**Background**

We build heavy robot arms for welding and handling. Each main axis is driven through a gearbox by an electric servo motor with a power-off brake and a resolver. We need this motor for new arms and as a spare for arms in service. A fitter changes it on the factory floor.

**Goals**

- 14 N m continuously at 3,000 rpm, and 42 N m for up to 3 s, from our inverter's 250 V three-phase supply.
- The brake holds at least 25 N m when power is lost. It releases on 24 V DC, also when hot and at 10 % low voltage.
- Bearings last 20,000 h at rated torque.
- A spare runs without setting its angle signal anew.
- 3,000 motors a year, at a works cost of no more than 700 euros each.

**Constraints**

- Gearbox: 150 H7 bore for a pilot 14 mm long, and four M12 screws on a 215 mm circle, at 45 degrees to the vertical. The motor must keep the gear oil in.
- Shaft end: 28 k6, 58 mm long, with an 8 x 7 x 45 key. It carries a pinion whose tooth force at the key's middle is 700 N at rated torque and 2,100 N at peak.
- Room: 385 mm overall length with the shaft, and 100 mm below the shaft's axis.
- Mass: no more than 22 kg.
- Still air up to 40 °C, no fan. Dust and splash water, IP64.
- The arm's harness has two screened cables, 13 and 9 mm thick, each with a nine-way plug fitted that is 26 mm across. The plugs must not be taken off. The cables are pulled and twisted as the arm moves, and their screens must be earthed at the motor.

**Design reasoning**

## What the arm asks of the motor

14 N m at 3,000 rpm (314 rad/s) is 4.4 kW. Peak torque is three times the rated torque, for 3 s. The pinion overhangs the front bearing, so the shaft sees bending as well as torque. With no fan, nearly all heat leaves through the skin and the flange.

## Fitting the torque into 385 mm

| Choice | Taken | Alternative, and why it loses |
|---|---|---|
| Motor type | Permanent magnets; rotor 78 mm across, 90 mm active | An unventilated induction rotor gives about half the torque for its volume. It needs some 90 mm more core, so about 440 mm overall |
| Winding | 12 teeth, one coil on each, 8 poles | A lapped coil spans a whole pole, 40 mm at mid-slot, against a 12 mm tooth. The longer ends add copper and heat |
| Body section | Cross of four lobes, 176 mm over the flats | A 176 mm square has its corners 124 mm from the axis and buries the M12 screws at 107.5 mm |
| Brake position | Behind the rear bearing | In front, it sits one lip seal away from gear oil |

The cross has its valleys about 85 mm from the axis. That leaves some 22 mm between each M12 screw's axis and the body, with straight access from behind. The flange is a 235 mm disc, which alone would reach 117.5 mm down. A flat at 89 mm keeps it inside the 100 mm.

## A stator gripped by hot aluminium

The core is 257 laminations, 135 mm outside with an 80 mm bore. Each coil has 20 turns of two 1.12 mm wires. Neighbouring coils leave the winding needle a 3.2 mm lane, as wide as the slot's mouth.

Copper loss at 17.5 A is 3 x 17.5² x 0.17 ohm = 156 W cold, and more when hot. The housing is therefore shrunk straight onto the core with 0.25 mm of interference. Aluminium outgrows steel by 1.54 µm/K on 135 mm, so 110 K takes 0.17 mm. With the bore at the top of its tolerance and the core 10 K warmer, about 0.06 mm is left. A key clocks the housing as it goes on.

## Two rows of magnets against cogging

Twelve teeth and eight poles cog 24 times a turn, every 15 degrees. Two rows of magnets offset by 7.5 degrees oppose each other's main ripple. The 16 tiles are bonded between low ribs on two cores and held by a 0.3 mm glass band. This leaves 0.7 mm of running clearance.

The cores are solid sintered steel, because pressed blanks cost less than a second stamped stack. The price is an estimated 10 to 15 W of loss, still to be tested.

## The shaft under the pinion

The bearings' centres are 148.5 mm apart, and the pinion force acts 55.5 mm ahead of the front one.

- Front bearing at peak: 2,100 x 204 / 148.5 = 2,885 N; at rated torque, 962 N.
- Rear bearing at peak: 2,100 x 55.5 / 148.5 = 785 N.
- Shaft, at the 27.4 mm relief by the shoulder: 2,100 N x 28.5 mm / 2,020 mm³ = 30 MPa in bending. With 10 MPa of torsion, and both tripled for the notch, it comes to some 105 MPa, against a fatigue strength of over 300 MPa for 42CrMo4.

The front bearing is a 6009, clamped by a plate. With a dynamic rating of about 21 kN, the tooth force alone gives a fatigue life of (21 / 0.962)³ million turns, or 58,000 h. The wave spring at the rear adds 250 N of thrust. This raises the load to about 0.56 x 962 + 2 x 250 = 1,040 N and leaves some 46,000 h. The rear 6205 floats against a wave spring, so the shaft can lengthen.

Both outer rings sit in steel bushes shrunk into the aluminium with 0.1 mm. At 80 K the front seat outgrows its bush by about 0.06 mm, and the H6 tolerance may take 0.02 mm more. The last 0.02 mm is gone at about 100 K, so the shield's temperature must be worked out, and the fit tightened if it comes near. The bearing's own fit changes less than it would in bare aluminium.

## A brake that must also open hot

Six springs of 153 N press an armature and a friction disc against a fixed plate. Two faces at 36.75 mm mean radius with friction 0.45 give 6 x 153 x 2 x 0.45 x 0.03675 = 30 N m.

Three ground sleeves set the 0.2 mm gap. At 120 °C, 21.6 V and a gap of 0.3 mm, the magnet is estimated to pull 1,100 N. The grinding tolerances leave a new brake with 0.24 mm at most, and 100 K of heat adds less than 0.01 mm, as 7 mm of steel grows by no more. Wear may therefore take some 0.08 mm, up to a gap of 0.33 mm, where the pull falls to about 910 N against 880 N of spring force. This is the brake's thinnest margin, and the pull is an estimate, so the hot brake must be tried with a disc worn that far.

## An angle signal that suits every spare

The resolver's rotor is keyed in line with the magnet cores. Its stator can be turned under three rim clamps. With direct current holding the rotor, the stator is turned until its sine signal is zero, then clamped. Every motor leaves with the same zero.

## Plugs that stay on their cables

A one-piece gland would need the plugs taken off. Here the cover has a 64 x 28 mm window that passes them, closed by a gland cover in two halves. Two M4 screws draw the halves onto conductive grommets, which grip the jackets and earth the screens.

Inside, the stator is tested with its power plug already fitted. Windows 28 mm wide in both webs let that plug through, and rubber edging guards the leads. They pass beside the brake and lie in slack bights before the plug.

## Processes at 3,000 a year

Milling the front shield from a solid disc would start with 7.4 kg of aluminium for a part of about 2 kg. The cost aim rules that out.

| Pieces | Material | Process, and what it asks |
|---|---|---|
| Front shield | A356 | Gravity die casting, since a 14 mm flange that holds back oil must be free of pores; draft, turned seats |
| Rear shield, rear housing, cover, gland cover | A380 | Pressure die casting; thin walls, cored lobes, draft |
| Stator housing | 6063-T6 | Extrusion, sawn and turned; one constant section |
| Laminations | M270-35A | Progressive stamping |
| End insulators | PPS-GF40 | Injection moulding |
| Slot liners; wedges | PET; phenolic laminate (both to be replaced, for heat) | Cut and folded; sawn profile |
| Shaft | 42CrMo4 | Turned, milled, ground |
| Rotor cores | Sintered steel | Pressed, sintered, bored |
| Balance rings | 6061-T6 | Turned |
| Bushes; brake hub | C45 | Turned; hub also hobbed |
| Brake body, sleeves | 11SMnPb30 | Turned; sleeves ground |
| Armature, brake plate, bearing plate | S235 | Laser cut; the first two ground |
| Brake springs | Spring steel | Coiled |
| Plug brackets | DX51D | Stamped, bent |
| Gaskets | Card, NBR, foam | Die cut |

Bought: bearings, seals, magnets, resolver, friction disc, brake coil, plugs, grommets, thermistors, keys and screws.

## Built standing on its flange

1. Front shield with bush, bearing and plate; then the finished rotor, then the stator over it.
2. Rear shield with its wave spring, drawn up by four M8 tie bolts.
3. Brake, already tried on the bench, over its splined hub.
4. Rear housing, resolver and plugs; then cover and gland.
5. Shaft seal, pilot O-ring and drive key.

For service, the cover gives access to the plugs and resolver. The brake comes out after the rear housing. Nothing in the motor then holds the axis, so the arm needs a lock pin or prop that carries its load before brake or motor is taken off. A dowel bush clocks that housing when it goes back, but the resolver's zero should then be checked.

## Check against the brief

| Target | Verdict |
|---|---|
| 14 N m at 3,000 rpm in still 40 °C air | To be tested. The winding's temperature is open, and a heat balance must come first. The PET liners and phenolic wedges are rated for about 130 °C at most, but the shrink fit allows for a core at 140 °C; they must become aramid paper and class H glass laminate, at some extra cost |
| 42 N m for 3 s on 250 V | To be tested. It takes an estimated 55 A and the full 250 V at 3,000 rpm. The plug pins carry 35 A steadily, so the inverter must limit the time. With no voltage in hand, it needs fewer turns and more current, or your leave for less speed at peak |
| Brake holds 25 N m | Not shown yet: 30 N m by calculation, with friction 0.45. At the worn gap 25 N m needs 0.39; friction to be proven, also hot, or another lining chosen |
| Brake releases hot at 21.6 V | To be tested; by calculation it opens up to a gap of 0.33 mm, which leaves some 0.08 mm for wear |
| Bearings 20,000 h | Fatigue life met, some 46,000 h in front and, with 14 kN against 647 N, some 56,000 h behind; grease life to be tested, as the rear bearing runs hot |
| Spare without new setting | Met by zeroing each resolver |
| Gearbox and shaft interfaces | Met: pilot 150 j6, 14 mm long; 13.5 mm holes on 215 mm at 45 degrees; shaft end 28 k6, 58 mm long, key 8 x 7 x 45 |
| 385 mm long, 100 mm below the axis | Met: 349 mm and 89 mm. The cables leave straight back, and the 13 mm one can't bend within the 36 mm left, so please confirm the room behind |
| 22 kg | Met: 18.0 kg specified; the pieces add up to about 19 kg |
| IP64, oil kept in | To be tested; the gland's split relies on a film of sealant |
| Harness plugs stay on; cables held, screens earthed | Plugs: met, 26 mm through a 28 mm window. Grip against pull and twist, and earthing: to be tested. The gland's bores must be kept free of paint |
| 700 euros | Not costed, and open until quotes are in; served by the castings, the extruded housing, the sintered cores and the needle-wound coils |

The model that follows still has the slot insulation that falls short in heat and the winding that leaves no voltage in hand at peak, and these hold up its release. The means to hold the arm is yours to provide, and must be there before a fitter changes the first motor.

design.py (build123d, millimetres) builds the pieces and their assembly, and ends with product, the parts list, where each made piece names the folder of its shop programs. Its other words: bodies: what moves as one, the first standing still; joins: how the copies of a body hold; joints: a tree, each at 0 in the pose drawn; after: joints that move first; stops: copies that meet at the end of a range; springs: their two ends; cables: drawn only; order: each copy with the way it comes from, and how far; show: about six seconds of the product at work; stands: false if it is held, hung or bolted down; mounted: what a wall, door or bench holds; part_of: the larger machine; in_place: wound, tied or threaded where it sits; yearly: how many are made in a year; spec: the ratings, loads, sizes and flows of such a product; drives: what moves each axis. Part 1 of 3:

FILE: design.py
"""Main-axis servo motor of a heavy robot arm: 14 N m at 3000 rpm, with a power-off brake and a resolver.

Each piece has the motor's axis along its z, toward the drive end, with y up. Stations (_Z) count from the flange face.
"""

import functools
import math

from build123d import *


# ---------------------------------------------------------------- body
AXIS_H = 89
LOBE_H, LOBE_W, FLANK_ANGLE, LOBE_R, VALLEY_R = 88, 88, 30, 8, 3  # a cross of four lobes
NECK_L, HOUSING_L, SHIELD_L, CASE_L, COVER_L = 49, 90, 64, 55, 16
GASKET_T, GASKET_GAP, GASKET_INSET = 1, 0.8, 0.7  # rubber of 50 Shore, which the cover's screws squeeze by a fifth at 4 N m
PAPER_T, PAPER_GAP = 0.5, 0.4  # a hard gasket under the rear housing, so that the resolver sits firm
SEAM = 0.6  # chamfer at the joints
WALL, WEB_T, VOID_R = 4, 4, 1.5
HOUSING_Z = -NECK_L
SHIELD_Z = HOUSING_Z - HOUSING_L
CASE_Z = SHIELD_Z - SHIELD_L - PAPER_GAP
COVER_Z = CASE_Z - CASE_L - GASKET_GAP
QUARTERS = (0, 90, 180, 270)
CORNER_X, CORNER_Y = round(LOBE_W / 2 - LOBE_R * math.tan(math.radians(FLANK_ANGLE)), 1), LOBE_H - LOBE_R
TIE_AT, CASE_SCREW_AT, COVER_SCREW_AT = (-CORNER_X, CORNER_Y), (CORNER_X, CORNER_Y), (28, 81)  # in the top lobe; the others follow like a pinwheel
TIE_L, TIE_THREAD, TIE_DRILL = 160, 22, 26  # M8
PITCH = {4: 0.7, 5: 0.8, 6: 1, 8: 1.25, 10: 1.5}
CLEAR = {4: 4.5, 5: 5.5, 6: 6.6, 8: 9}
TAP_DRILL = {4: 3.3, 5: 4.2, 6: 5, 8: 6.8, 10: 8.5}
DRILL_POINT = 140
LEAD_IN = 0.5  # on bores and spigots

# Front shield, gravity die-cast
FLANGE_D, FLANGE_T, FLANGE_FLAT, EAR_ANGLE, FLANGE_CORNER_R, FLANGE_EDGE_R = 235, 14, AXIS_H, 30, 6, 1.5
MOUNT_PCD, MOUNT_D = 215, 13.5  # four M12, bolt circle of IEC 60072 FF215
JACK_AT = [(-58.5, 79), (-58.5, -79), (58.5, -79)]  # M8
PIN_AT, PIN_D, PIN_DEPTH = (-24.5, -77.5), 8, 8  # clocks the motor on its gearbox
PILOT_D, PILOT_L, PILOT_LEAD, PILOT_TIP_D = 150, 14, 3, 148  # j6
PILOT_GROOVE_D, PILOT_GROOVE_Z, PILOT_GROOVE_W, PILOT_RING = 145.2, 3.5, 4, (145, 3)
RECESS_D, HUB_D, RECESS_Z = 140, 100, -8
RIBS, RIB_T, RIB_Z = 8, 3, 11
SEAL_TRACK_D, SEAL_D, SEAL_W, SEAL_Z = 45, 80, 10, 3  # DIN 3760
FRONT_BEARING, FRONT_BEARING_Z, FRONT_SHOULDER_D = (45, 75, 16), -19, 68  # 6009
FRONT_BUSH_D, REAR_BUSH_D, BUSH_FIT = 81, 58, 0.1  # steel bushes, shrunk into H6 seats; 80 K of warmth take 0.06 and 0.04 of the fit
PLATE_D, PLATE_BORE, PLATE_T, PLATE_PCD, PLATE_THREAD, PLATE_DRILL = 104, 66, 3, 91, 11, 14
PLATE_NIP = 0.2  # the outer ring stands proud of its hub, and the plate dishes to clamp it with 3 kN
HUB_FACE_Z = FRONT_BEARING_Z + PLATE_NIP
FRONT_STOCK, FRONT_DRAFT, CORE_DRAFT, CAST_R = 1.5, 1, 2, 2
NECK_GROW, NECK_ROOM_D, NECK_RING_R, NECK_VALLEY_WEB, NECK_VOID_DEPTH = 0.1, 143, 77, 24, 28

# Stator housing, extruded
# The shrink fit swells the spigots by 0.13, so they are skimmed to size after it, on a mandrel in the core; here they are turned to size before it
SPIGOT_D, SPIGOT_L, SPIGOT_PLAY, REGISTER_DEPTH = 146, 7, 0.08, 7.5
BODY_RING, BODY_GROOVE_D, BODY_GROOVE_W, BODY_GROOVE_AT = (142, 2), 142.9, 2.65, 2
HOUSING_WALL, HOUSING_RING_R, STACK_SHOULDER_D, EXTRUDED_BORE = 3, 74, 132, 130
SIDE_GROOVE_W, SIDE_GROOVE_DEPTH = 3, 0.7
LABEL, LABEL_AT = (45, 31, 0.1), (19, -164.5)
STICKER, STICKER_AT = (24, 36, 0.2), (4, -92)

# Rear shield, rear housing and cover, pressure die-cast; z counts from each one's front face
DIE_STOCK, DIE_DRAFT, ROOM_DRAFT, DIE_R = 0.8, 0.6, 1, 0.8
SHIELD_GROW, HEAD_POCKET, HEAD_POCKET_DEPTH = 0.5, (-29, 72), 11.5
SHIELD_ROOM_D, SHIELD_RING_R, SHIELD_WEB, SHIELD_WEB_T = 144, 76.5, -31, 5
TIE_CORE_AT, TIE_CORE_D, TIE_FLOOR, POCKET_WALL = (-38.9, 79.5), 12.4, 5, 2.5
REAR_BEARING, REAR_HUB_D, REAR_HUB_TOP, REAR_HOLE_D, WAVE_SPRING = (25, 52, 15), 68, -12, 38, (42, 51, 3)  # 6205
BRAKE_PAD_D, BRAKE_PILOT_D, BRAKE_PILOT_L, BRAKE_BOSS_D, BRAKE_BOSS_TOP, PAD_RISE = 112, 45.88, 3, 13, -21, 1
LEAD_WAY_R, LEAD_WAY_W, LEAD_WAY_FROM, LEAD_WAY_ARC, EDGING_T = 52.5, 28, 128, 18, 0.8  # a window in each web that the finished power plug passes
CASE_SCREW_L, CASE_THREAD, CASE_DRILL, WELL_D, WELL_DEPTH = 65, 16.5, 18, 10, 5.5  # M5
CASE_SPIGOT_PLAY, CASE_SPIGOT_BORE, CASE_RING_R = 0.05, 140, 74.5  # the mean play of g6 in H7: it centres the resolver on the rear bearing
POCKET_WEB, RING_NOTCH_W, RING_NOTCH_OVER = 17, 9, 0.5  # spigot and register are four arcs, so that no lump forms where they meet the bolt heads' pockets
POCKET_ANGLE = math.degrees(math.atan2(HEAD_POCKET[1] + LOBE_R, HEAD_POCKET[0] - LOBE_R))
DOWEL, DOWEL_DEPTH, DOWEL_FIT, DOWEL_PLAY = (6.5, 8, 10), 5, 0.02, 0.1  # a bush round one of these screws clocks the rear housing
CASE_PARTING, CASE_STEP = -23.5, 0.4
CASE_WEB, CASE_WEB_T, CASE_PAD, CASE_CORED = -21.2, 3.5, -29.2, 33
CASE_HOLE_D, CASE_RING_D, SMALL_BOSS_D, EARTH_AT = 51.2, 65, 10, (10, 62)
COVER_BOSS_R, COVER_THREAD, COVER_DRILL = 7, 13, 16  # M6
COVER_WALL, COVER_T, COVER_DRAFT, COVER_EDGE_R, BEVEL_Y, BEVEL_Z = 4.5, 3, 1.5, 2, 77, -6
NOTCH_W, NOTCH_Y, NOTCH_FLOORS = 19, 73, (-5, -9.7, -9.7, -9.7)
PRY_X, PRY_W, PRY_DEPTH, PRY_H = -30, 10, 2, 1.5
GUARD_BORE, GUARD_WALL, GUARD_TOP = 31, 2.5, 5  # a collar in the cover reaches into the resolver's back, and keeps the leads from nut and shaft
GLAND_Y, GLAND_RECESS, GLAND_FLOOR, GLAND_PLATE, GLAND_WINDOW = -40, (100, 46), -8.5, (96, 42, 2.5), (64, 28)
GLAND_R, GLAND_SCREW_AT, GLAND_BOSS_TOP = 6, (40, 8), -0.5
GROMMET_X, GROMMET_D, GROMMET_SQUEEZE, GROMMET_LIP, POWER_CABLE_D, SIGNAL_CABLE_D = 11.5, 18, 1, 2, 13, 9
SADDLE_WALL, GLAND_L, GLAND_EAR, GLAND_CLAMP_X, GLAND_SPOT_D = 3.5, 13, (9, 6), 26.5, 8  # two M4 draw the halves of the gland cover shut on the grommets
FOAM_T, GLAND_PAD_H, GLAND_PAD_D, GLAND_THREAD, GLAND_DRILL = 2, 1.3, 9, 6.1, 7.2  # the plate stops on two pads with blind M4 threads, and squeezes the foam by 35 %
GLAND_PAD = GLAND_FLOOR - GLAND_PAD_H
LOCK_WASHERS = {4: (4.3, 8, 0.5), 6: (6.4, 11, 0.7)}  # DIN 6798 A, pressed flat; their teeth bite through the paint, and so earth the covers

# ---------------------------------------------------------------- stator: 12 teeth, star, 20 turns of two 1.12 wires a coil
STATOR_D, STATOR_BORE, LAMINATION_T, LAMINATIONS = 135, 80, 0.35, 257
# The housing goes on at 170 C. With its bore at the top of H7, at 130 C round a core of 140 C, 0.06 of the fit is left, which holds 13 kN and 880 N m
SHRINK_FIT = 0.25
STATOR_KEY, STATOR_KEY_ANGLE, STATOR_KEY_PLAY, STATOR_KEY_NOSE = (4, 4, 45), 45, 0.1, 5  # its nose stands ahead of the core, and clocks the hot housing as that comes on
TEETH, TOOTH_W, TOOTH_ROOT, SHOE_ROOT, SHOE_TIP, SLOT_MOUTH, SLOT_R = 12, 12, 59, 43, 41.6, 3.2, 0.5
STACK_L = LAMINATIONS * LAMINATION_T
HALF_TOOTH = 180 / TEETH
TOOTH_ANGLES = [HALF_TOOTH * (2 * k + 1) for k in range(TEETH)]
SLOT_ANGLES = [HALF_TOOTH * 2 * k for k in range(TEETH)]
INSULATOR_D, INSULATOR_BORE, INSULATOR_T, SADDLE_H, SADDLE_R, FENCE_H, FENCE_T, FENCE_R = 130, 81.6, 1.5, 5.5, 2, 13.5, 1.8, 62
SADDLE_POCKET = (11.5, 7.5, 3.3)  # cored from below
LINER_T, LINER_R, LINER_LIP, LINER_PROUD = 0.25, 0.5, 3.8, 3  # the lips lie under the shoes and lap the wedge: 4.5 of creepage there, and 3 at the core's ends
LINER_L = HOUSING_L + 2 * LINER_PROUD
WEDGE_PLAY, SEPARATOR_T, SEPARATOR_TO = 0.1, 2, 60.3  # the wedge's web stands between the two phases of a slot
COIL_FROM, COIL_TO, COIL_PLAY = 44, 58.3, 0.3  # a side of 82 mm2, of which 40 wires take 59 as squares
COIL_GAP = SLOT_MOUTH / 2 / math.cos(math.radians(HALF_TOOTH))  # leaves the winding needle a lane as wide as the slot's mouth
THERMISTOR, THERMISTOR_R = (8, 3, 2), 48.5

# ---------------------------------------------------------------- rotor: 8 poles in two rows, offset against cogging
TIP_Z, SHOULDER_Z, END_D, TIP_D, TIP_LEAD, SHOULDER_D = 74, 16, 28, 25.5, 4, 38  # shaft end 28 k6
CENTRE_D, CENTRE_THREAD, CENTRE_DRILL = 16, 22, 28  # DIN 332 D M10
KEY, KEY_Z, KEY_DEPTH, KEY_FIT = (8, 7, 45), 44.5, 4, 0.03  # DIN 6885 A, tight in a P9 keyway
COLLAR_D, COLLAR_L, WAIST_D, SEAT_D, SEAT_FIT, ABUTMENT_D = 52, 5, 42, 36, 0.06, 31
BRAKE_NECK_D, HUB_SEAT_D, RESOLVER_NECK_D, NUT_D, TAIL_Z, TAIL_CENTRE_D = 24, 20, 17, 12, -268, 4  # M12 x 1
BEARING_FIT, SLIP_FIT, RELIEF_W, RELIEF_DEPTH = 0.01, 0.02, 2, 0.3  # k5 and g6
TRACK_EASE = 0.08  # h11: the bearing passes over the seal's track without scoring it
CIRCLIPS = {45: (42.5, 1.75, 1.85, 52), 25: (23.9, 1.2, 1.3, 30.5), 20: (19, 1.2, 1.3, 25)}  # DIN 471: groove, thickness, groove width, outside
POLES, ROWS, ROW_OFFSET, CORE_D, CORE_RIB = 8, 2, 7.5, 69, (2, 1)
CORE_L = HOUSING_L / ROWS
CORE_KEY, CORE_KEY_DEPTH, CORE_KEYWAY = (8, 7, 80), 4, (8.1, 21.3)  # the keyway lies half the offset from a pole's middle, and the second core goes on turned over
MAGNET_T, MAGNET_EDGE, GLUE_GAP, BAND_T = 4.5, 1.5, 0.05, 0.3
MAGNET_END_PLAY, MAGNET_SIDE_PLAY = 0.3, 0.15  # at each end and each rib, so that nothing bears on a tile
ROTOR_D = CORE_D + 2 * MAGNET_T
RING_T, BALANCE_HOLES, BALANCE_HOLE_D, BALANCE_PCD = 5, 12, 5, 64
RING_BORE_D = SEAT_D - 0.03  # 0.09 tight, of which 0.05 is left when the rotor is hot
REAR_BEARING_Z = SHIELD_Z + SHIELD_WEB + WAVE_SPRING[2]

# ---------------------------------------------------------------- brake
# Six springs of 153 N on two faces, with friction 0.45 at radius 37, hold 30 N m. The magnet pulls 2000 N cold, and 1100 N at 120 C, 21.6 V and a gap of 0.3.
# Sleeves and armature are ground within 0.01 and the disc within 0.02, which gives a gap of 0.16 to 0.24; it is gauged on the bench, and the hot brake opens up to 0.33
BRAKE_Z = SHIELD_Z + SHIELD_WEB - SHIELD_WEB_T
BRAKE_D, BRAKE_BORE, BRAKE_L, BRAKE_PCD, BRAKE_GAP, BRAKE_SCREW_L = 110, 46, 22, 97, 0.2, 35
COIL_GROOVE, BRAKE_SLOT, BRAKE_SLOT_ANGLE = (63, 85, 16), (6, 8), 165
BRAKE_SCREWS, SLEEVES, SPRINGS = (90, 210, 330), (30, 150, 270), range(0, 360, 60)
BRAKE_HEAD_WAY, UNIT_SCREW_L, UNIT_THREAD = 11, 30, 15  # three M5 through the sleeves hold the brake together; the M6 that mount it pass plate and armature
SPRING_D, SPRING_WIRE, SPRING_COILS, SPRING_FREE, SPRING_POCKET_D, SPRING_POCKET_DEPTH = 8, 1.6, 5.5, 19.5, 8.5, 16
SPRING_L = SPRING_POCKET_DEPTH + BRAKE_GAP
ARMATURE_T, ARMATURE_BORE, DISC_T, LINING = 5.5, 50, 7, (62, 85)
BRAKE_PLATE_D, BRAKE_PLATE_BORE, BRAKE_PLATE_T, SLEEVE_D, SLEEVE_PLAY = 116, 58, 5.5, 10, 0.3
SLEEVE_SEAT, SLEEVE_FOOT_L, SLEEVE_FIT = (8, 4.5), 4, 0.03
SOCKET_R, SOCKET, SOCKET_WALL, SOCKET_DEPTH, BRAKE_PLUG_L, BRAKE_PINS = 62, (9, 12, 11), 1.2, 9, 15, (2, -2)  # the coil's two-way socket, beside the body's rim
SLEEVE_L = BRAKE_GAP + ARMATURE_T + DISC_T
POLE_Z = BRAKE_Z - BRAKE_L
ARMATURE_Z = POLE_Z - BRAKE_GAP - ARMATURE_T
BRAKE_PLATE_Z = POLE_Z - SLEEVE_L - BRAKE_PLATE_T
SPLINE_MODULE, SPLINE_TEETH, SPLINE_PLAY, HUB_L, HUB_KEY, HUB_KEY_DEPTH, HUB_KEYWAY = 1.5, 26, 0.08, 20, (6, 6, 18), 3.5, 12.8
HUB_Z = POLE_Z - HUB_L

# ---------------------------------------------------------------- resolver and plugs
RESOLVER_D, RESOLVER_L, RESOLVER_RIM, RESOLVER_BORE, RESOLVER_ROTOR_D, RESOLVER_ROTOR_L = 52.4, 25, (58, 2.5), 12.7, 28, 22  # size 21
RESOLVER_NOSE, RIM_PLAY = 5, 0.4  # the nose centres it, in a bore that is turned in one chucking with the rear housing's spigot
RESOLVER_KEY, RESOLVER_KEY_DEPTH, RESOLVER_KEYWAY = (3, 3, 12), 1.8, 7.75  # in line with the cores' key
RIM_NIP = 0.2  # the rim stands proud of its seat, so that the clamps bear on it
RESOLVER_SEAT = CASE_PAD + RESOLVER_RIM[1] - RIM_NIP
RESOLVER_Z = CASE_Z + RESOLVER_SEAT
NUT_Z = RESOLVER_Z - RESOLVER_ROTOR_L
CLAMP_R, CLAMPS, CLAMP_WASHER = 33, (90, 210, 330), (4.3, 12, 1)
PAD_Z = CASE_Z + CASE_PAD
PLUG_X, PLUG_W, PLUG_L, PLUG_H, PLUG_FLANGE, PIN_PITCH = 56, 22, 32, 20, 26, 7
PLUG_PILOT_L = 1.5  # the body fills the bracket's window this deep, and keeps both latches over its edges
POWER_PIN_D, SIGNAL_PIN_D, EARTH_LEAD = 3, 1.6, 2  # the earth pin is that much longer: it makes first and breaks last
BRACKET_W, BRACKET_T, BRACKET_H, BRACKET_FOOT, BRACKET_HOLES, BRACKET_R, WINDOW_PLAY, WINDOW_R = 38, 2, 35, 20, (8, -12), 2, 0.3, 1
WINDOW_SLIT = 8  # lets the leads of a finished plug into the window
LUG_T, LUG_L, LUG_BARREL = 0.8, 16, 4.6


# ---------------------------------------------------------------- shared sketches and features
def turned(point, angle):
    """The point turned about the axis."""
    c, s = math.cos(math.radians(angle)), math.sin(math.radians(angle))
    return (point[0] * c - point[1] * s, point[0] * s + point[1] * c)


def polar(radius, angles):
    return [turned((radius, 0), a) for a in angles]


def pinwheel(point, angles=QUARTERS):
    return [turned(point, a) for a in angles]


def slope(length, angle):
    return length * math.tan(math.radians(angle))


def level(z):
    return Plane.XY.offset(z)


def corners(builder):
    """The vertices at which a sketch's outline has a kink."""
    found = []
    for wire in builder.wires():
        edges = wire.order_edges()
        for a, b in zip(edges, [*edges[1:], edges[0]]):
            if (a % 1).dot(b % 0) < 0.999:
                found.append(min(builder.vertices(), key=lambda v: (Vector(v) - a @ 1).length))
    return found


def half_section(points):
    """A section to revolve, from (diameter, z) or (diameter, z, corner radius)."""
    with BuildSketch() as s:
        Polygon(*[(p[0] / 2, p[1]) for p in points], align=None)
        for d, z, r in (p for p in points if len(p) == 3):
            fillet(s.vertices().sort_by_distance((d / 2, z, 0))[0], r)
    return Plane.XZ * s.sketch


def spin(points, mode=Mode.ADD):
    revolve(half_section(points), Axis.Z, mode=mode)


def ring_section(bore, outside, z0, z1):
    return [(bore, z0), (outside, z0), (outside, z1), (bore, z1)]


def discs(places, d):
    with BuildSketch() as s:
        with Locations(*places):
            Circle(d / 2)
    return s.sketch


def rounded(size, radius, at=(0, 0)):
    with BuildSketch() as s:
        with Locations(at):
            RectangleRounded(size[0], size[1], radius)
    return s.sketch


def pull(sketch, z0, z1, lean=0, mode=Mode.ADD):
    """Extrudes a sketch from z0 to z1; it narrows on the way by lean, the draft in degrees."""
    start = Plane((0, 0, z0), z_dir=(0, 0, z1 - z0))
    solids = [Solid.extrude(level(z0) * f, Vector(0, 0, z1 - z0)) for f in sketch.faces()]
    add([s.draft(s.faces() - s.faces().filter_by(Plane.XY), start, lean) for s in solids] if lean else solids, mode=mode)


def cut(sketch, z0, z1, lean=0):
    pull(sketch, z0, z1, lean, Mode.SUBTRACT)


def cored(sketch, z0, z1, lean=ROOM_DRAFT):
    """Die-cast pockets from z0 to their floor at z1, with draft and a rounded floor."""
    with BuildPart() as core:
        pull(sketch, z0, z1, lean)
        fillet(core.edges().filter_by_position(Axis.Z, z1 - 0.01, z1 + 0.01), DIE_R)
    return core.part


def drilled(places, d, z, depth):
    """Blind holes from the face at z, with the drill's point; a negative depth runs toward -z."""
    point = math.copysign(slope(d / 2, 90 - DRILL_POINT / 2), depth)
    hole = Solid.revolve(half_section([(0, z), (d, z), (d, z + depth), (0, z + depth + point)]).face(), 360, Axis.Z)
    with Locations(*places):
        add(hole, mode=Mode.SUBTRACT)


def tapped(places, size, z, thread, drill):
    drilled(places, TAP_DRILL[size], z, drill)
    cut(discs(places, size), z, z + thread)


@functools.cache
def outline(grow=0):
    """The body's section, offset outward by grow."""
    high, wide = LOBE_H + grow, LOBE_W / 2 + slope(grow, FLANK_ANGLE)
    valley = (wide + slope(high, FLANK_ANGLE)) / (1 + slope(1, FLANK_ANGLE))
    with BuildSketch() as s:
        Polygon(*[turned(p, a) for a in QUARTERS for p in ((high, -wide), (high, wide), (valley, valley))], align=None)
        fillet([v for v in s.vertices() if abs(abs(v.X) - abs(v.Y)) > 1], LOBE_R + grow)
        fillet([v for v in s.vertices() if abs(abs(v.X) - abs(v.Y)) < 0.01], VALLEY_R - grow)
    return s.sketch


@functools.cache
def voids(grow, ring_r, bosses, valley_web, boss_r=LOBE_R):
    """The hollows of the lobes, between the outer wall and the ring round the stator"""
    with BuildSketch() as s:
        add(outline(grow))
        Circle(ring_r, mode=Mode.SUBTRACT)
        for x, y in bosses:
            add(discs(pinwheel((x, y)), 2 * boss_r), mode=Mode.SUBTRACT)
            for a in QUARTERS[:2]:
                Rectangle(2 * math.hypot(x, y), WEB_T, rotation=a + math.degrees(math.atan2(y, x)), mode=Mode.SUBTRACT)
        for a in (45, 135) if valley_web else ():
            Rectangle(FLANGE_D, valley_web, rotation=a, mode=Mode.SUBTRACT)
    with BuildSketch() as kept:
        add([f for f in s.faces() if f.area > 100])
        fillet(corners(kept), VOID_R)
    return kept.sketch


def head_pockets(grow=0):
    """The corners in which the tie bolts' heads lie."""
    size = 40
    return [rounded((size, size), LOBE_R + grow, turned((HEAD_POCKET[0] + grow - size / 2, HEAD_POCKET[1] - grow + size / 2), a)) for a in QUARTERS]


def cover_bosses(reach=0, radius=COVER_BOSS_R):
    """The bosses of the cover's screws, joined to the wall, and by reach to the corner beside them"""
    (x, y), wide, high = COVER_SCREW_AT, 2 * radius + reach, 30
    return [rounded((wide, high) if a % 180 == 0 else (high, wide), radius - 0.5, turned((x - radius + wide / 2, y - radius + high / 2), a)) for a in QUARTERS]


def room(grow, solid):
    """The inside of the wall, less what is left solid"""
    with BuildSketch() as s:
        add(outline(grow))
        add(solid, mode=Mode.SUBTRACT)
        fillet(corners(s), 2)
    return s.sketch


def cells(inside, ring_r):
    """What is left of a room outside the ring that carries a spigot or a register; a web ties the ring to each bolt head's pocket"""
    with BuildSketch() as s:
        add(inside)
        Circle(ring_r, mode=Mode.SUBTRACT)
        for a in QUARTERS[:2]:
            Rectangle(FLANGE_D, POCKET_WEB, rotation=a + POCKET_ANGLE, mode=Mode.SUBTRACT)
        fillet(corners(s), VOID_R)
    return s.sketch


def ring_room(bore, ring_r):
    """The room inside that ring, with a notch at each web"""
    with BuildSketch() as s:
        Circle(bore / 2)
        for a in QUARTERS[:2]:
            RectangleRounded(2 * (ring_r + RING_NOTCH_OVER), RING_NOTCH_W, 2, rotation=a + POCKET_ANGLE)
        fillet(corners(s), VOID_R)
    return s.sketch


def lead_way(grow=0):
    """The window for the stator's leads and their plug"""
    with BuildSketch() as s:
        SlotArc(Edge.make_circle(LEAD_WAY_R, start_angle=LEAD_WAY_FROM, end_angle=LEAD_WAY_FROM + LEAD_WAY_ARC), LEAD_WAY_W + 2 * grow)
    return s.sketch


def outer_edges(part, z):
    """The outer rim of the part's level face at z."""
    return max((f for f in part.faces().filter_by(Plane.XY) if abs(f.center().Z - z) < 1e-3), key=lambda f: f.area).outer_wire().edges()


def register(z, way):
    """The bore that takes a spigot, from the joint face at z"""
    return [(SPIGOT_D + 2, z), (SPIGOT_D, z + way * 1.5), (SPIGOT_D, z + way * REGISTER_DEPTH), (SPIGOT_D - 8, z + way * REGISTER_DEPTH)]


# ---------------------------------------------------------------- front shield
def flange_outline(grow):
    flat, far = FLANGE_FLAT + grow, FLANGE_D
    ear = flat + slope(flat, EAR_ANGLE)
    with BuildSketch() as s:
        Circle(FLANGE_D / 2 + grow)
        Polygon((-flat, far), (-flat, 0), (-ear, -flat), (ear, -flat), (flat, 0), (flat, far), align=None, mode=Mode.INTERSECT)
        fillet(corners(s), FLANGE_CORNER_R)
    return s.sketch


@functools.cache
def front_neck():
    """The neck with its blend into the flange."""
    with BuildPart() as p:
        pull(outline(NECK_GROW + slope(NECK_L - FLANGE_T, DIE_DRAFT)), -FLANGE_T, -NECK_L, DIE_DRAFT)
        chamfer(outer_edges(p.part, -NECK_L), SEAM)
        pull(discs([(0, 0)], FLANGE_D), -FLANGE_T, CAST_R - FLANGE_T)
        fillet([e for e in p.edges().filter_by_position(Axis.Z, -FLANGE_T, -FLANGE_T) if e.length < FLANGE_D], CAST_R)
        pull(outline(-1), -NECK_L, -NECK_L - FRONT_STOCK, 5)
        pull(flange_outline(-0.3), 0, -2 * NECK_L, mode=Mode.INTERSECT)
    return p.part


def rib():
    """One rib of the recess, along x."""
    high = RIB_Z - RECESS_Z + 1
    with BuildPart() as p:
        with BuildSketch(Plane.YZ.offset(HUB_D / 2 - 2)) as s:
            with Locations((0, RIB_Z - high / 2)):
                Trapezoid(RIB_T + 2 * slope(high, CORE_DRAFT), high, 90 - CORE_DRAFT)
            fillet(s.vertices().group_by(Axis.Y)[-1], 1.2)
        extrude(amount=(RECESS_D - HUB_D) / 2 + 4)
    return p.part


@functools.cache
def front_shield_casting():
    stock, top, back = FRONT_STOCK, PILOT_L + FRONT_STOCK, -NECK_L - FRONT_STOCK
    lean = 2 * slope(PILOT_L - RECESS_Z, CORE_DRAFT)
    with BuildPart() as p:
        pull(flange_outline(slope(stock, FRONT_DRAFT)), stock, -FLANGE_T, FRONT_DRAFT)
        fillet(outer_edges(p.part, -FLANGE_T), FLANGE_EDGE_R)
        add(front_neck())
        spin([(0, 0), (PILOT_D + 10, 0), (PILOT_D + 10, stock), (PILOT_D + 2 * stock + 1, stock, stock), (PILOT_D + 2 * stock, top), (0, top)])
        spin([(HUB_D - 0.1, top), (HUB_D + lean, RECESS_Z, CAST_R), (RECESS_D - lean, RECESS_Z, CAST_R), (RECESS_D + 0.1, top)], Mode.SUBTRACT)
        with PolarLocations(0, RIBS, 180 / RIBS):
            add(rib())
        # Room for the coil heads, bearing hub and cored lobes
        spin([(0, back), (NECK_ROOM_D, back), (NECK_ROOM_D - 2.5, -FLANGE_T, 3), (PLATE_D + 1, -FLANGE_T, CAST_R), (PLATE_D, FRONT_BEARING_Z - stock),
              (FRONT_BUSH_D - 2 * stock, FRONT_BEARING_Z - stock), (FRONT_BUSH_D - 2 * stock - 1, -SEAL_Z - stock, stock), (FRONT_SHOULDER_D - 2 * stock - 0.6, -SEAL_Z - stock),
              (FRONT_SHOULDER_D - 2 * stock, SEAL_Z + stock), (SEAL_D - 2 * stock - 0.8, SEAL_Z + stock, stock), (SEAL_D - 2 * stock, top), (0, top)], Mode.SUBTRACT)
        cut(voids(-WALL, NECK_RING_R, (TIE_AT,), NECK_VALLEY_WEB), back, -NECK_L + NECK_VOID_DEPTH, CORE_DRAFT)
    return p.part


PILOT_PROFILE = [(PILOT_TIP_D, PILOT_L), (PILOT_D, PILOT_L - PILOT_LEAD), (PILOT_D, 0)]
SEAL_BORE = [(SEAL_D + 2, PILOT_L), (SEAL_D, PILOT_L - 1.5), (SEAL_D, SEAL_Z), (FRONT_SHOULDER_D, SEAL_Z), (FRONT_SHOULDER_D, -SEAL_Z - 2)]
FRONT_SEAT = [(FRONT_BUSH_D + 2 * LEAD_IN, HUB_FACE_Z), (FRONT_BUSH_D, HUB_FACE_Z + LEAD_IN),
              (FRONT_BUSH_D, FRONT_BEARING_Z + FRONT_BEARING[2]), (FRONT_SHOULDER_D - 4, FRONT_BEARING_Z + FRONT_BEARING[2])]
MOUNT_AT = polar(MOUNT_PCD / 2, (45, 135, 225, 315))
PLATE_SCREWS_AT = polar(PLATE_PCD / 2, QUARTERS)


def make_front_shield():
    far = FLANGE_D + 10
    with BuildPart() as p:
        add(front_shield_casting())
        spin([(0, PILOT_L), *PILOT_PROFILE, (far, 0), (far, PILOT_L + 5), (0, PILOT_L + 5)], Mode.SUBTRACT)
        spin(ring_section(PILOT_GROOVE_D, PILOT_D + 2, PILOT_GROOVE_Z, PILOT_GROOVE_Z + PILOT_GROOVE_W), Mode.SUBTRACT)
        spin([(0, PILOT_L), *SEAL_BORE, (0, SEAL_BORE[-1][1])], Mode.SUBTRACT)
        cut(discs(MOUNT_AT, MOUNT_D), 0, -FLANGE_T - CAST_R)
        cut(discs(JACK_AT, 8), 0, -FLANGE_T - CAST_R)
        drilled([PIN_AT], PIN_D, 0, -PIN_DEPTH)
        # Joint face, register, the bush's seat and their threads
        spin([(far, -NECK_L - 5), (far, -NECK_L), *register(-NECK_L, 1), (SPIGOT_D - 8, -NECK_L - 5)], Mode.SUBTRACT)
        spin([(0, -NECK_L), (PLATE_D + 6, -NECK_L), (PLATE_D + 6, HUB_FACE_Z), *FRONT_SEAT, (0, FRONT_SEAT[-1][1])], Mode.SUBTRACT)
        tapped(pinwheel(TIE_AT), 8, -NECK_L, TIE_THREAD, TIE_DRILL)
        tapped(PLATE_SCREWS_AT, 5, HUB_FACE_Z, PLATE_THREAD, PLATE_DRILL)
    return p.part


# Bore, outside and length. The bores, K6 in front and H6 behind, are finished once the bushes are in, true to the registers; here they are cut to size before
FRONT_BUSH = (FRONT_BEARING[1], FRONT_BUSH_D + BUSH_FIT, FRONT_BEARING[2] - PLATE_NIP)
REAR_BUSH = (REAR_BEARING[1] + BEARING_FIT, REAR_BUSH_D + BUSH_FIT, REAR_HUB_TOP - SHIELD_WEB)


def bush_profiles(bore, outside, long):
    """The outside and the bore of a bush, from its upper end down, with a lead-in at both ends"""
    return [[(d + lead, long), (d, long - LEAD_IN), (d, LEAD_IN), (d + lead, 0)] for d, lead in ((outside, -LEAD_IN), (bore, 2 * LEAD_IN))]


def make_front_bush():
    """Keeps the front bearing's reversing load off the soft casting"""
    rim, bore = bush_profiles(*FRONT_BUSH)
    with BuildPart() as p:
        spin([*rim, *bore[::-1]])
    return p.part


def make_rear_bush():
    """The rear bearing floats in it"""
    rim, bore = bush_profiles(*REAR_BUSH)
    with BuildPart() as p:
        spin([*rim, *bore[::-1]])
    return p.part


def make_bearing_plate():
    """Clamps the front bearing's outer ring"""
    with BuildPart() as p:
        with BuildSketch():
            Circle(PLATE_D / 2)
            Circle(PLATE_BORE / 2, mode=Mode.SUBTRACT)
            add(discs(PLATE_SCREWS_AT, CLEAR[5]), mode=Mode.SUBTRACT)
        extrude(amount=PLATE_T)
    return p.part


# ---------------------------------------------------------------- stator housing
def stator_keyway(inner, outer):
    """A keyway between two radii"""
    return Rot(0, 0, STATOR_KEY_ANGLE) * rounded((outer - inner, STATOR_KEY[0] + STATOR_KEY_PLAY), 0.3, ((inner + outer) / 2, 0))


@functools.cache
def housing_section():
    groove_r = (SIDE_GROOVE_W ** 2 / 4 + SIDE_GROOVE_DEPTH ** 2) / (2 * SIDE_GROOVE_DEPTH)
    with BuildSketch() as s:
        add(outline())
        add(discs(polar(LOBE_H + groove_r - SIDE_GROOVE_DEPTH, (0, 180)), 2 * groove_r), mode=Mode.SUBTRACT)
        Circle(EXTRUDED_BORE / 2, mode=Mode.SUBTRACT)
        add(stator_keyway(EXTRUDED_BORE / 2 - 1, (STATOR_D + STATOR_KEY[1] + STATOR_KEY_PLAY) / 2), mode=Mode.SUBTRACT)
        add(voids(-HOUSING_WALL, HOUSING_RING_R, (TIE_AT,), WEB_T), mode=Mode.SUBTRACT)
        add(discs(pinwheel(TIE_AT), CLEAR[8]), mode=Mode.SUBTRACT)
    return s.sketch


def spigot(z, way, play=SPIGOT_PLAY):
    """A spigot that stands on the joint face at z, from its tip to its root"""
    d = SPIGOT_D - play
    return [(d - 2 * LEAD_IN, z + way * SPIGOT_L), (d, z + way * (SPIGOT_L - LEAD_IN)), (d, z)]


HOUSING_BORE = [(STATOR_D + 1.5, -HOUSING_L - SPIGOT_L), (STATOR_D, -HOUSING_L - SPIGOT_L + 2), (STATOR_D, 0), (STACK_SHOULDER_D, 0), (STACK_SHOULDER_D, SPIGOT_L)]


def make_stator_housing():
    with BuildPart() as p:
        pull(housing_section(), SPIGOT_L, -HOUSING_L - SPIGOT_L)
        for z, way in ((0, 1), (-HOUSING_L, -1)):
            spin([*spigot(z, way), (FLANGE_D, z), (FLANGE_D, z + way * SPIGOT_L)], Mode.SUBTRACT)
            spin(ring_section(BODY_GROOVE_D, SPIGOT_D + 1, z + way * BODY_GROOVE_AT, z + way * (BODY_GROOVE_AT + BODY_GROOVE_W)), Mode.SUBTRACT)
        spin([(0, HOUSING_BORE[0][1]), *HOUSING_BORE, (0, SPIGOT_L)], Mode.SUBTRACT)
    return p.part


# ---------------------------------------------------------------- rear shield
SHIELD_BACK = SHIELD_WEB - SHIELD_WEB_T
BRAKE_SCREWS_AT = polar(BRAKE_PCD / 2, BRAKE_SCREWS)
REAR_SEAT = [(REAR_BUSH_D + 2 * LEAD_IN, REAR_HUB_TOP), (REAR_BUSH_D, REAR_HUB_TOP - LEAD_IN), (REAR_BUSH_D, SHIELD_WEB),
             (REAR_HOLE_D, SHIELD_WEB), (REAR_HOLE_D, SHIELD_BACK - BRAKE_PILOT_L - 1)]
BRAKE_PILOT = [(BRAKE_PILOT_D, SHIELD_BACK - BRAKE_PILOT_L), (BRAKE_PILOT_D, SHIELD_BACK)]


@functools.cache
def rear_shield_casting():
    stock, back, web_back = DIE_STOCK, -SHIELD_L - DIE_STOCK, SHIELD_BACK + PAD_RISE
    with BuildPart() as p:
        pull(outline(SHIELD_GROW), stock, -SHIELD_L, DIE_DRAFT)
        chamfer(outer_edges(p.part, -SHIELD_L), SEAM)
        pull(outline(-1), -SHIELD_L, back, 5)
        for pocket in head_pockets(slope(HEAD_POCKET_DEPTH, CORE_DRAFT)):
            cut(pocket, back, HEAD_POCKET_DEPTH - SHIELD_L, CORE_DRAFT)
        # Brake room and cored lobes behind the web, with the brake's pad and pilot
        lobes = cells(room(-WALL, [*head_pockets(POCKET_WALL), discs(pinwheel(CASE_SCREW_AT), 2 * LOBE_R - 3)]), SHIELD_RING_R)
        add([cored(ring_room(SHIELD_ROOM_D, SHIELD_RING_R), back, web_back), cored(lobes, back, web_back)], mode=Mode.SUBTRACT)
        spin([(0, web_back), (BRAKE_PAD_D + 1, web_back), (BRAKE_PAD_D, SHIELD_BACK - stock), (BRAKE_BORE + 2, SHIELD_BACK - stock),
              (BRAKE_BORE + 1.5, SHIELD_BACK - BRAKE_PILOT_L - stock), (0, SHIELD_BACK - BRAKE_PILOT_L - stock)])
        # Room for the coil heads round the bearing hub
        seat = REAR_BUSH_D - 1.2
        spin([(0, stock), (SHIELD_ROOM_D, stock), (SHIELD_ROOM_D - 1.2, SHIELD_WEB, CAST_R), (REAR_HUB_D + 1, SHIELD_WEB, CAST_R), (REAR_HUB_D, REAR_HUB_TOP + stock),
              (seat, REAR_HUB_TOP + stock), (seat - 0.8, SHIELD_WEB + stock), (REAR_HOLE_D - 1.2, SHIELD_WEB + stock), (REAR_HOLE_D - 1.8, SHIELD_BACK - 5), (0, SHIELD_BACK - 5)], Mode.SUBTRACT)
        pull(discs(BRAKE_SCREWS_AT, BRAKE_BOSS_D), SHIELD_WEB, BRAKE_BOSS_TOP, CORE_DRAFT)
        cut(discs(BRAKE_SCREWS_AT, 4.6), BRAKE_BOSS_TOP, SHIELD_BACK - stock, 1.5)
        cut(lead_way(EDGING_T + 1.5), SHIELD_BACK - stock, web_back, 3)
        cut(lead_way(), SHIELD_WEB, web_back, 3)
        # Cored lobes and screw holes
        add(cored(voids(SHIELD_GROW - WALL, SHIELD_RING_R, (TIE_CORE_AT, CASE_SCREW_AT), 0, TIE_CORE_D / 2 + 2.3), stock, SHIELD_WEB), mode=Mode.SUBTRACT)
        cut(discs(pinwheel(TIE_CORE_AT), TIE_CORE_D), stock, HEAD_POCKET_DEPTH + TIE_FLOOR - SHIELD_L, ROOM_DRAFT)
        cut(discs(pinwheel(CASE_SCREW_AT), 11), stock, CASE_DRILL + 2 - SHIELD_L, ROOM_DRAFT)
        cut(discs(pinwheel(CASE_SCREW_AT), 4), back, 12 - SHIELD_L, 1.5)
    return p.part


def make_rear_shield():
    with BuildPart() as p:
        add(rear_shield_casting())
        # Joint faces, registers, the bush's seat, brake pilot and threads
        spin([(FLANGE_D, 2), (FLANGE_D, 0), *register(0, -1), (SPIGOT_D - 8, 2)], Mode.SUBTRACT)
        spin([(0, 0), (REAR_HUB_D + 4, 0), (REAR_HUB_D + 4, REAR_HUB_TOP), *REAR_SEAT, (0, REAR_SEAT[-1][1])], Mode.SUBTRACT)
        spin([(0, -SHIELD_L), (0, BRAKE_PILOT[0][1]), *BRAKE_PILOT, (BRAKE_PAD_D + 2, SHIELD_BACK), (BRAKE_PAD_D + 2, -SHIELD_L)], Mode.SUBTRACT)
        spin([(FLANGE_D, -SHIELD_L - 2), (FLANGE_D, -SHIELD_L), *register(-SHIELD_L, 1), (SPIGOT_D - 8, -SHIELD_L - 2)], Mode.SUBTRACT)
        cut(discs(pinwheel(TIE_AT), CLEAR[8]), 0, -SHIELD_L)
        cut(discs(BRAKE_SCREWS_AT, 6), BRAKE_BOSS_TOP, SHIELD_BACK)
        tapped(pinwheel(CASE_SCREW_AT), 5, -SHIELD_L, CASE_THREAD, CASE_DRILL)
        cut(discs([CASE_SCREW_AT], DOWEL[1]), -SHIELD_L, DOWEL_DEPTH - SHIELD_L)
    return p.part


# ---------------------------------------------------------------- rear housing
CLAMPS_AT = polar(CLAMP_R, CLAMPS)
BRACKET_SCREWS_AT = [(side * PLUG_X + k * BRACKET_HOLES[0], BRACKET_HOLES[1]) for side in (-1, 1) for k in (-1, 1)]
SMALL_SCREWS_AT = [*CLAMPS_AT, *BRACKET_SCREWS_AT, EARTH_AT]
CASE_SPIGOT = spigot(0, 1, CASE_SPIGOT_PLAY)
RESOLVER_PILOT = [(RESOLVER_D + SLIP_FIT, CASE_WEB), (RESOLVER_D + SLIP_FIT, CASE_PAD)]


@functools.cache
def case_room():
    return room(-WALL, [*head_pockets(WALL), *cover_bosses(LOBE_W / 3)])


@functools.cache
def case_cells():
    """The cored corners behind the tie bolts' heads"""
    with BuildSketch() as s:
        add(head_pockets())
        add(outline(-WALL), mode=Mode.INTERSECT)
        fillet(corners(s), 2)
    return s.sketch


@functools.cache
def rear_housing_casting():
    stock, back, web_back, pad = DIE_STOCK, -CASE_L - DIE_STOCK, CASE_WEB - CASE_WEB_T, CASE_PAD - DIE_STOCK
    with BuildPart() as p:
        pull(outline(), CASE_PARTING, 0, DIE_DRAFT)
        pull(outline(CASE_STEP), CASE_PARTING, -CASE_L, DIE_DRAFT)
        chamfer([*outer_edges(p.part, 0), *outer_edges(p.part, -CASE_L)], SEAM)
        pull(outline(-1), 0, stock, 5)
        pull(outline(-0.7), -CASE_L, back, 5)
        # Spigot, rooms on both sides of the web, resolver seat, bosses and cored holes
        pull(discs([(0, 0)], SPIGOT_D + 2 * stock + 0.4), stock, SPIGOT_L + stock, 1.5)
        add([cored(ring_room(CASE_SPIGOT_BORE, CASE_RING_R), SPIGOT_L + stock, CASE_WEB), cored(cells(case_room(), CASE_RING_R), stock, CASE_WEB)], mode=Mode.SUBTRACT)
        add([cored(case_room(), back, web_back), cored(case_cells(), back, -WALL)], mode=Mode.SUBTRACT)
        pull(discs([(0, 0)], CASE_RING_D), web_back, pad, 3)
        pull(discs(SMALL_SCREWS_AT, SMALL_BOSS_D), web_back, pad, 3)
        cut(discs([(0, 0)], RESOLVER_RIM[0] - 1.2), pad, RESOLVER_SEAT - stock, 3)
        cut(discs([(0, 0)], CASE_HOLE_D), pad, CASE_WEB, 3)
        cut(discs(SMALL_SCREWS_AT, 3), pad, CASE_WEB, 1.5)
        cut(lead_way(), web_back, CASE_WEB, 3)
        cut(discs(pinwheel(CASE_SCREW_AT), 7.4), stock, -CASE_CORED, ROOM_DRAFT)
        cut(discs(pinwheel(CASE_SCREW_AT), 5.2), back, 15 - CASE_L, ROOM_DRAFT)
        cut(discs(pinwheel(COVER_SCREW_AT), 8), stock, COVER_DRILL + 3 - CASE_L, ROOM_DRAFT)
        cut(discs(pinwheel(COVER_SCREW_AT), 4.6), back, COVER_THREAD - CASE_L, 1.5)
    return p.part


def make_rear_housing():
    with BuildPart() as p:
        add(rear_housing_casting())
        # Joint faces, spigot, pads, resolver seat and screw holes
        spin([(0, SPIGOT_L), *CASE_SPIGOT, (FLANGE_D, 0), (FLANGE_D, SPIGOT_L + 2), (0, SPIGOT_L + 2)], Mode.SUBTRACT)
        spin([(0, CASE_WEB), *RESOLVER_PILOT, (0, CASE_PAD)], Mode.SUBTRACT)
        cut(discs([(0, 0)], FLANGE_D), -CASE_L, -CASE_L - 2)
        cut(discs([(0, 0)], CASE_RING_D + 2), CASE_PAD, CASE_PAD - 2)
        cut(discs(SMALL_SCREWS_AT, SMALL_BOSS_D + 2), CASE_PAD, CASE_PAD - 2)
        cut(discs([(0, 0)], RESOLVER_RIM[0] + RIM_PLAY), CASE_PAD, RESOLVER_SEAT)
        cut(discs(SMALL_SCREWS_AT, 4), CASE_PAD, CASE_WEB)
        cut(discs(pinwheel(CASE_SCREW_AT), CLEAR[5]), 0, -CASE_L)
        cut(discs(pinwheel(CASE_SCREW_AT), WELL_D), -CASE_L, WELL_DEPTH - CASE_L)
        cut(discs([CASE_SCREW_AT], DOWEL[1] + DOWEL_PLAY), 0, -DOWEL_DEPTH)
        tapped(pinwheel(COVER_SCREW_AT), 6, -CASE_L, COVER_THREAD, COVER_DRILL)
    return p.part


def gasket_outline(holes):
    with BuildSketch() as s:
        add(outline(-GASKET_INSET))
        add(room(-WALL, [*head_pockets(WALL), *cover_bosses(LOBE_W / 3, COVER_BOSS_R + 1.5)]), mode=Mode.SUBTRACT)
        add(holes, mode=Mode.SUBTRACT)
    return s.sketch


def make_housing_gasket():
    """Lies between rear shield and rear housing, and leaves the pockets of the tie bolts' heads free."""
    with BuildPart() as p:
        extrude(gasket_outline([discs(pinwheel(CASE_SCREW_AT), DOWEL[1] + 0.2), *head_pockets(0.3)]), PAPER_T)
    return p.part


def make_cover_gasket():
    """Lies under the cover, and closes the wells of the housing screws."""
    with BuildPart() as p:
        extrude(gasket_outline(discs(pinwheel(COVER_SCREW_AT), 6.2)), GASKET_T)
    return p.part


# ---------------------------------------------------------------- cover
GLAND_HALVES = (0, 180)
GLAND_SCREWS_AT = [(x, GLAND_Y + y) for x, y in pinwheel(GLAND_SCREW_AT, GLAND_HALVES)]
GROMMETS_AT = [(-GROMMET_X, 0), (GROMMET_X, 0)]
GLAND_CLAMP_Z = (GLAND_PLATE[2] + GLAND_L) / 2
GLAND_SPOT_Y = GLAND_EAR[1] - 0.5


def bevel(inset):
    """All that lies beyond the bevel of the cover's top edge."""
    way = Vector(0, -BEVEL_Z - COVER_L, LOBE_H - BEVEL_Y).normalized() * -1
    return Solid.make_box(200, 60, 30, Plane(Vector(0, BEVEL_Y, -COVER_L) - way * inset, (1, 0, 0), way).shift_origin(Vector(-100, BEVEL_Y, -COVER_L) - way * inset)).moved(Location(Vector(1, 0, 0).cross(way) * 30))


def notch(angle, grow=0):
    """The notch for a cover screw's head."""
    size = (NOTCH_W + 2 * grow, 40)
    return rounded(size if angle % 180 == 0 else size[::-1], 7 + grow, turned((COVER_SCREW_AT[0], NOTCH_Y - grow + 20), angle))


@functools.cache
def cover_room():
    """The inside of the cover"""
    with BuildPart() as p:
        add(cored(room(-COVER_WALL, cover_bosses()), DIE_STOCK, COVER_T - COVER_L, 2.5))
        add(bevel(COVER_T), mode=Mode.SUBTRACT)
        for a, floor in zip(QUARTERS, NOTCH_FLOORS):
            cut(notch(a, COVER_T + 0.5), -COVER_L, floor + COVER_T, CORE_DRAFT)
        cut(rounded([v + 2 * COVER_T for v in GLAND_RECESS], GLAND_R + 2 + COVER_T, (0, GLAND_Y)), -COVER_L, GLAND_FLOOR + COVER_T, CORE_DRAFT)
        cut(discs(GLAND_SCREWS_AT, GLAND_PAD_D), GLAND_FLOOR, GLAND_BOSS_TOP, 3)
    return p.part

@functools.cache
def cover_casting():
    with BuildPart() as p:
        pull(outline(0.3), DIE_STOCK, -COVER_L, COVER_DRAFT)
        fillet(outer_edges(p.part, -COVER_L), COVER_EDGE_R)
        add(bevel(0), mode=Mode.SUBTRACT)
        add(cover_room(), mode=Mode.SUBTRACT)
        for a, floor in zip(QUARTERS, NOTCH_FLOORS):
            add(cored(notch(a, 0.2), -COVER_L, floor, CORE_DRAFT), mode=Mode.SUBTRACT)
        cut(discs(pinwheel(COVER_SCREW_AT), CLEAR[6] + 0.4), DIE_STOCK, min(NOTCH_FLOORS), 1.5)
        # Collar round the resolver's nut, and seat and window of the gland cover
        foot, lean = COVER_T - COVER_L - 1, 2 * slope(GUARD_TOP + COVER_L - COVER_T + 1, CORE_DRAFT)
        spin([(GUARD_BORE - lean, foot), (GUARD_BORE + 2 * GUARD_WALL + lean, foot), (GUARD_BORE + 2 * GUARD_WALL, GUARD_TOP, 1), (GUARD_BORE, GUARD_TOP, 1)])
        add(cored(rounded(GLAND_RECESS, GLAND_R + 2, (0, GLAND_Y)), -COVER_L, GLAND_FLOOR, CORE_DRAFT), mode=Mode.SUBTRACT)
        cut(rounded(GLAND_WINDOW, GLAND_R, (0, GLAND_Y)), GLAND_FLOOR + COVER_T, GLAND_FLOOR, 3)
        pull(discs(GLAND_SCREWS_AT, GLAND_PAD_D), GLAND_FLOOR, GLAND_PAD, 5)
        cut(discs(GLAND_SCREWS_AT, 2.8), GLAND_PAD, GLAND_PAD + GLAND_THREAD, 1.5)
    return p.part


def make_cover():
    with BuildPart() as p:
        add(cover_casting())
        spin(ring_section(2 * GUARD_BORE, FLANGE_D, 0, 2), Mode.SUBTRACT)
        for a in QUARTERS:
            cut(rounded((PRY_W, PRY_W), 2, turned((PRY_X, LOBE_H - PRY_DEPTH + PRY_W / 2), a)), 0, -PRY_H)
        tapped(GLAND_SCREWS_AT, 4, GLAND_PAD, GLAND_THREAD, GLAND_DRILL)
    return p.part


def gland_half(sketch):
    """What lies on one side of the split, with the stock of the split face"""
    with BuildSketch() as s:
        add(sketch)
        with Locations((0, -DIE_STOCK)):
            Rectangle(FLANGE_D, FLANGE_D, align=(Align.CENTER, Align.MIN), mode=Mode.INTERSECT)
    return s.sketch


@functools.cache
def gland_cover_casting():
    """Half of the plate, with a twin saddle that reaches through the cover's window"""
    with BuildSketch() as saddle:
        add(discs(GROMMETS_AT, GROMMET_D + 2 * SADDLE_WALL))
        with Locations((-GLAND_CLAMP_X, 0), (GLAND_CLAMP_X, 0)):
            Rectangle(GLAND_EAR[0], 2 * GLAND_EAR[1])
        fillet(corners(saddle), VOID_R)
    with BuildPart() as p:
        pull(gland_half(rounded(GLAND_PLATE, GLAND_R)), 0, GLAND_PLATE[2], COVER_DRAFT)
        pull(gland_half(saddle.sketch), 0, GLAND_L, COVER_DRAFT)
        cut(discs(GROMMETS_AT, GROMMET_D), 0, GLAND_L, -ROOM_DRAFT)
        cut(discs([GLAND_SCREW_AT], CLEAR[4]), 0, GLAND_PLATE[2], -3)
    return p.part


def make_gland_cover():
    """One of two like halves, split through both cable entries. They are closed round the arm's finished cables, and clamp them against pull and twist.
    A film of non-setting flange sealant closes the split"""
    with BuildPart() as p:
        add(gland_cover_casting())
        Box(FLANGE_D, FLANGE_D, FLANGE_D, align=(Align.CENTER, Align.MAX, Align.CENTER), mode=Mode.SUBTRACT)
        for x, d, y in ((-GLAND_CLAMP_X, 4, 0), (GLAND_CLAMP_X, CLEAR[4], 0), (GLAND_CLAMP_X, GLAND_SPOT_D, GLAND_SPOT_Y)):
            extrude(Plane.XZ.offset(-y) * discs([(x, GLAND_CLAMP_Z)], d), -GLAND_PLATE[1], mode=Mode.SUBTRACT)
    return p.part


def make_gland_gasket():
    """Lies under the gland cover; the arm's plugs pass its window"""
    with BuildPart() as p:
        with BuildSketch():
            RectangleRounded(*GLAND_PLATE[:2], GLAND_R)
            RectangleRounded(*GLAND_WINDOW, GLAND_R, mode=Mode.SUBTRACT)
            add(discs(pinwheel(GLAND_SCREW_AT, GLAND_HALVES), GLAND_PAD_D + 0.4), mode=Mode.SUBTRACT)
        extrude(amount=FOAM_T)
    return p.part


# ---------------------------------------------------------------- stator
def beside_tooth(along, off=0):
    """A point of the slot on +x, by its way along the next tooth and its distance from that tooth's flank."""
    return turned((along, -TOOTH_W / 2 - off), HALF_TOOTH)


def mirrored(points):
    return [*[(x, -y, *r) for x, y, *r in points if y], *points[::-1]]


SLOT = mirrored([(STATOR_BORE / 2 - 2, SLOT_MOUTH / 2), (SHOE_TIP, SLOT_MOUTH / 2), beside_tooth(SHOE_ROOT), (*beside_tooth(TOOTH_ROOT), SLOT_R),
                 (TOOTH_ROOT / math.cos(math.radians(HALF_TOOTH)), 0, SLOT_R)])
SHOE_ANGLE = math.degrees(math.atan2(beside_tooth(SHOE_ROOT)[1] - SLOT_MOUTH / 2, beside_tooth(SHOE_ROOT)[0] - SHOE_TIP)) - HALF_TOOTH  # between flank and underside


def under_shoe(off):
    """Two points at a distance from a shoe's underside: at the end of the liner's lip, and in the corner to the flank."""
    along, across = turned((-LINER_LIP, -off), SHOE_ANGLE)
    return [beside_tooth(SHOE_ROOT + along, -across), beside_tooth(SHOE_ROOT + slope(off, SHOE_ANGLE / 2), off)]


WEDGE_BACK = (COIL_FROM - SEPARATOR_T / 2 * math.sin(math.radians(HALF_TOOTH))) / math.cos(math.radians(HALF_TOOTH))
WEDGE = mirrored([*under_shoe(LINER_T + WEDGE_PLAY), beside_tooth(COIL_FROM, LINER_T + WEDGE_PLAY), (WEDGE_BACK, SEPARATOR_T / 2), (SEPARATOR_TO, SEPARATOR_T / 2)][::-1])


@functools.cache
def slots():
    with BuildSketch() as one:
        Polygon(*[p[:2] for p in SLOT], align=None)
        fillet([v for v in one.vertices() if v.X > COIL_FROM], SLOT_R)
    with BuildSketch() as s:
        with PolarLocations(0, TEETH):
            add(one.sketch)
    return s.sketch


def lamination_blank():
    with BuildSketch() as s:
        Circle((STATOR_D + SHRINK_FIT) / 2)
        add(stator_keyway((STATOR_D - STATOR_KEY[1] - STATOR_KEY_PLAY) / 2, STATOR_D), mode=Mode.SUBTRACT)
    return s.sketch


def make_stator_key():
    """DIN 6885 A; its round nose finds the housing's keyway."""
    with BuildPart() as p:
        extrude(key_outline(STATOR_KEY), STATOR_KEY[1])
        chamfer(p.edges() - p.edges().filter_by(Axis.Z), 0.25)
    return p.part


def make_lamination():
    with BuildPart() as p:
        with BuildSketch():
            add(lamination_blank())
            Circle(STATOR_BORE / 2, mode=Mode.SUBTRACT)
            add(slots(), mode=Mode.SUBTRACT)
        extrude(amount=LAMINATION_T)
    return p.part


def tooth_cap():
    """The saddle that a coil head lies on, and the fence that keeps it from the rotor."""
    with BuildPart() as p:
        with BuildSketch(Plane.YZ.offset(COIL_FROM - 1)) as s:
            with Locations((0, INSULATOR_T)):
                Trapezoid(TOOTH_W, SADDLE_H - INSULATOR_T, 90 - ROOM_DRAFT, align=(Align.CENTER, Align.MIN))
            fillet(s.vertices().group_by(Axis.Y)[-1], SADDLE_R)
        extrude(amount=TOOTH_ROOT - COIL_FROM + 1)
        draft(p.faces().sort_by(Axis.X)[-1], level(INSULATOR_T), ROOM_DRAFT)
        pull(rounded((FENCE_T, TOOTH_W - 0.4), 0.5, (COIL_FROM - 0.1 - FENCE_T / 2, 0)), INSULATOR_T, FENCE_H, ROOM_DRAFT)
    return p.part


def saddle_pockets():
    with BuildSketch() as s:
        with PolarLocations((COIL_FROM + TOOTH_ROOT - 1) / 2, TEETH, HALF_TOOTH):
            RectangleRounded(*SADDLE_POCKET[:2], 1.5)
    return s.sketch


def make_end_insulator():
    lean = slope(FENCE_H, ROOM_DRAFT)
    with BuildPart() as p:
        spin([(INSULATOR_BORE, 0), (INSULATOR_D, 0), (INSULATOR_D, INSULATOR_T), (2 * (FENCE_R + FENCE_T), INSULATOR_T), (2 * (FENCE_R + FENCE_T - lean), FENCE_H),
              (2 * (FENCE_R + lean), FENCE_H), (2 * FENCE_R, INSULATOR_T), (INSULATOR_BORE, INSULATOR_T)])
        cut(slots(), 0, INSULATOR_T)
        with PolarLocations(0, TEETH, HALF_TOOTH):
            add(tooth_cap())
        add(cored(saddle_pockets(), 0, SADDLE_POCKET[2]), mode=Mode.SUBTRACT)
    return p.part


def liner_line(off):
    """The liner's way round the slot, from under one shoe to under the other, at a distance from the slot's wall."""
    return mirrored([*under_shoe(off), beside_tooth(TOOTH_ROOT - off, off), ((TOOTH_ROOT - off) / math.cos(math.radians(HALF_TOOTH)), 0)])


def make_slot_liner():
    inner, outer = liner_line(LINER_T), liner_line(0)
    with BuildPart() as p:
        with BuildSketch():
            with BuildLine():
                FilletPolyline(*outer, radius=LINER_R + LINER_T)
                FilletPolyline(*inner, radius=LINER_R)
                Line(outer[0], inner[0])
                Line(outer[-1], inner[-1])
            make_face()
        extrude(amount=LINER_L, dir=(0, 0, 1))
    return p.part
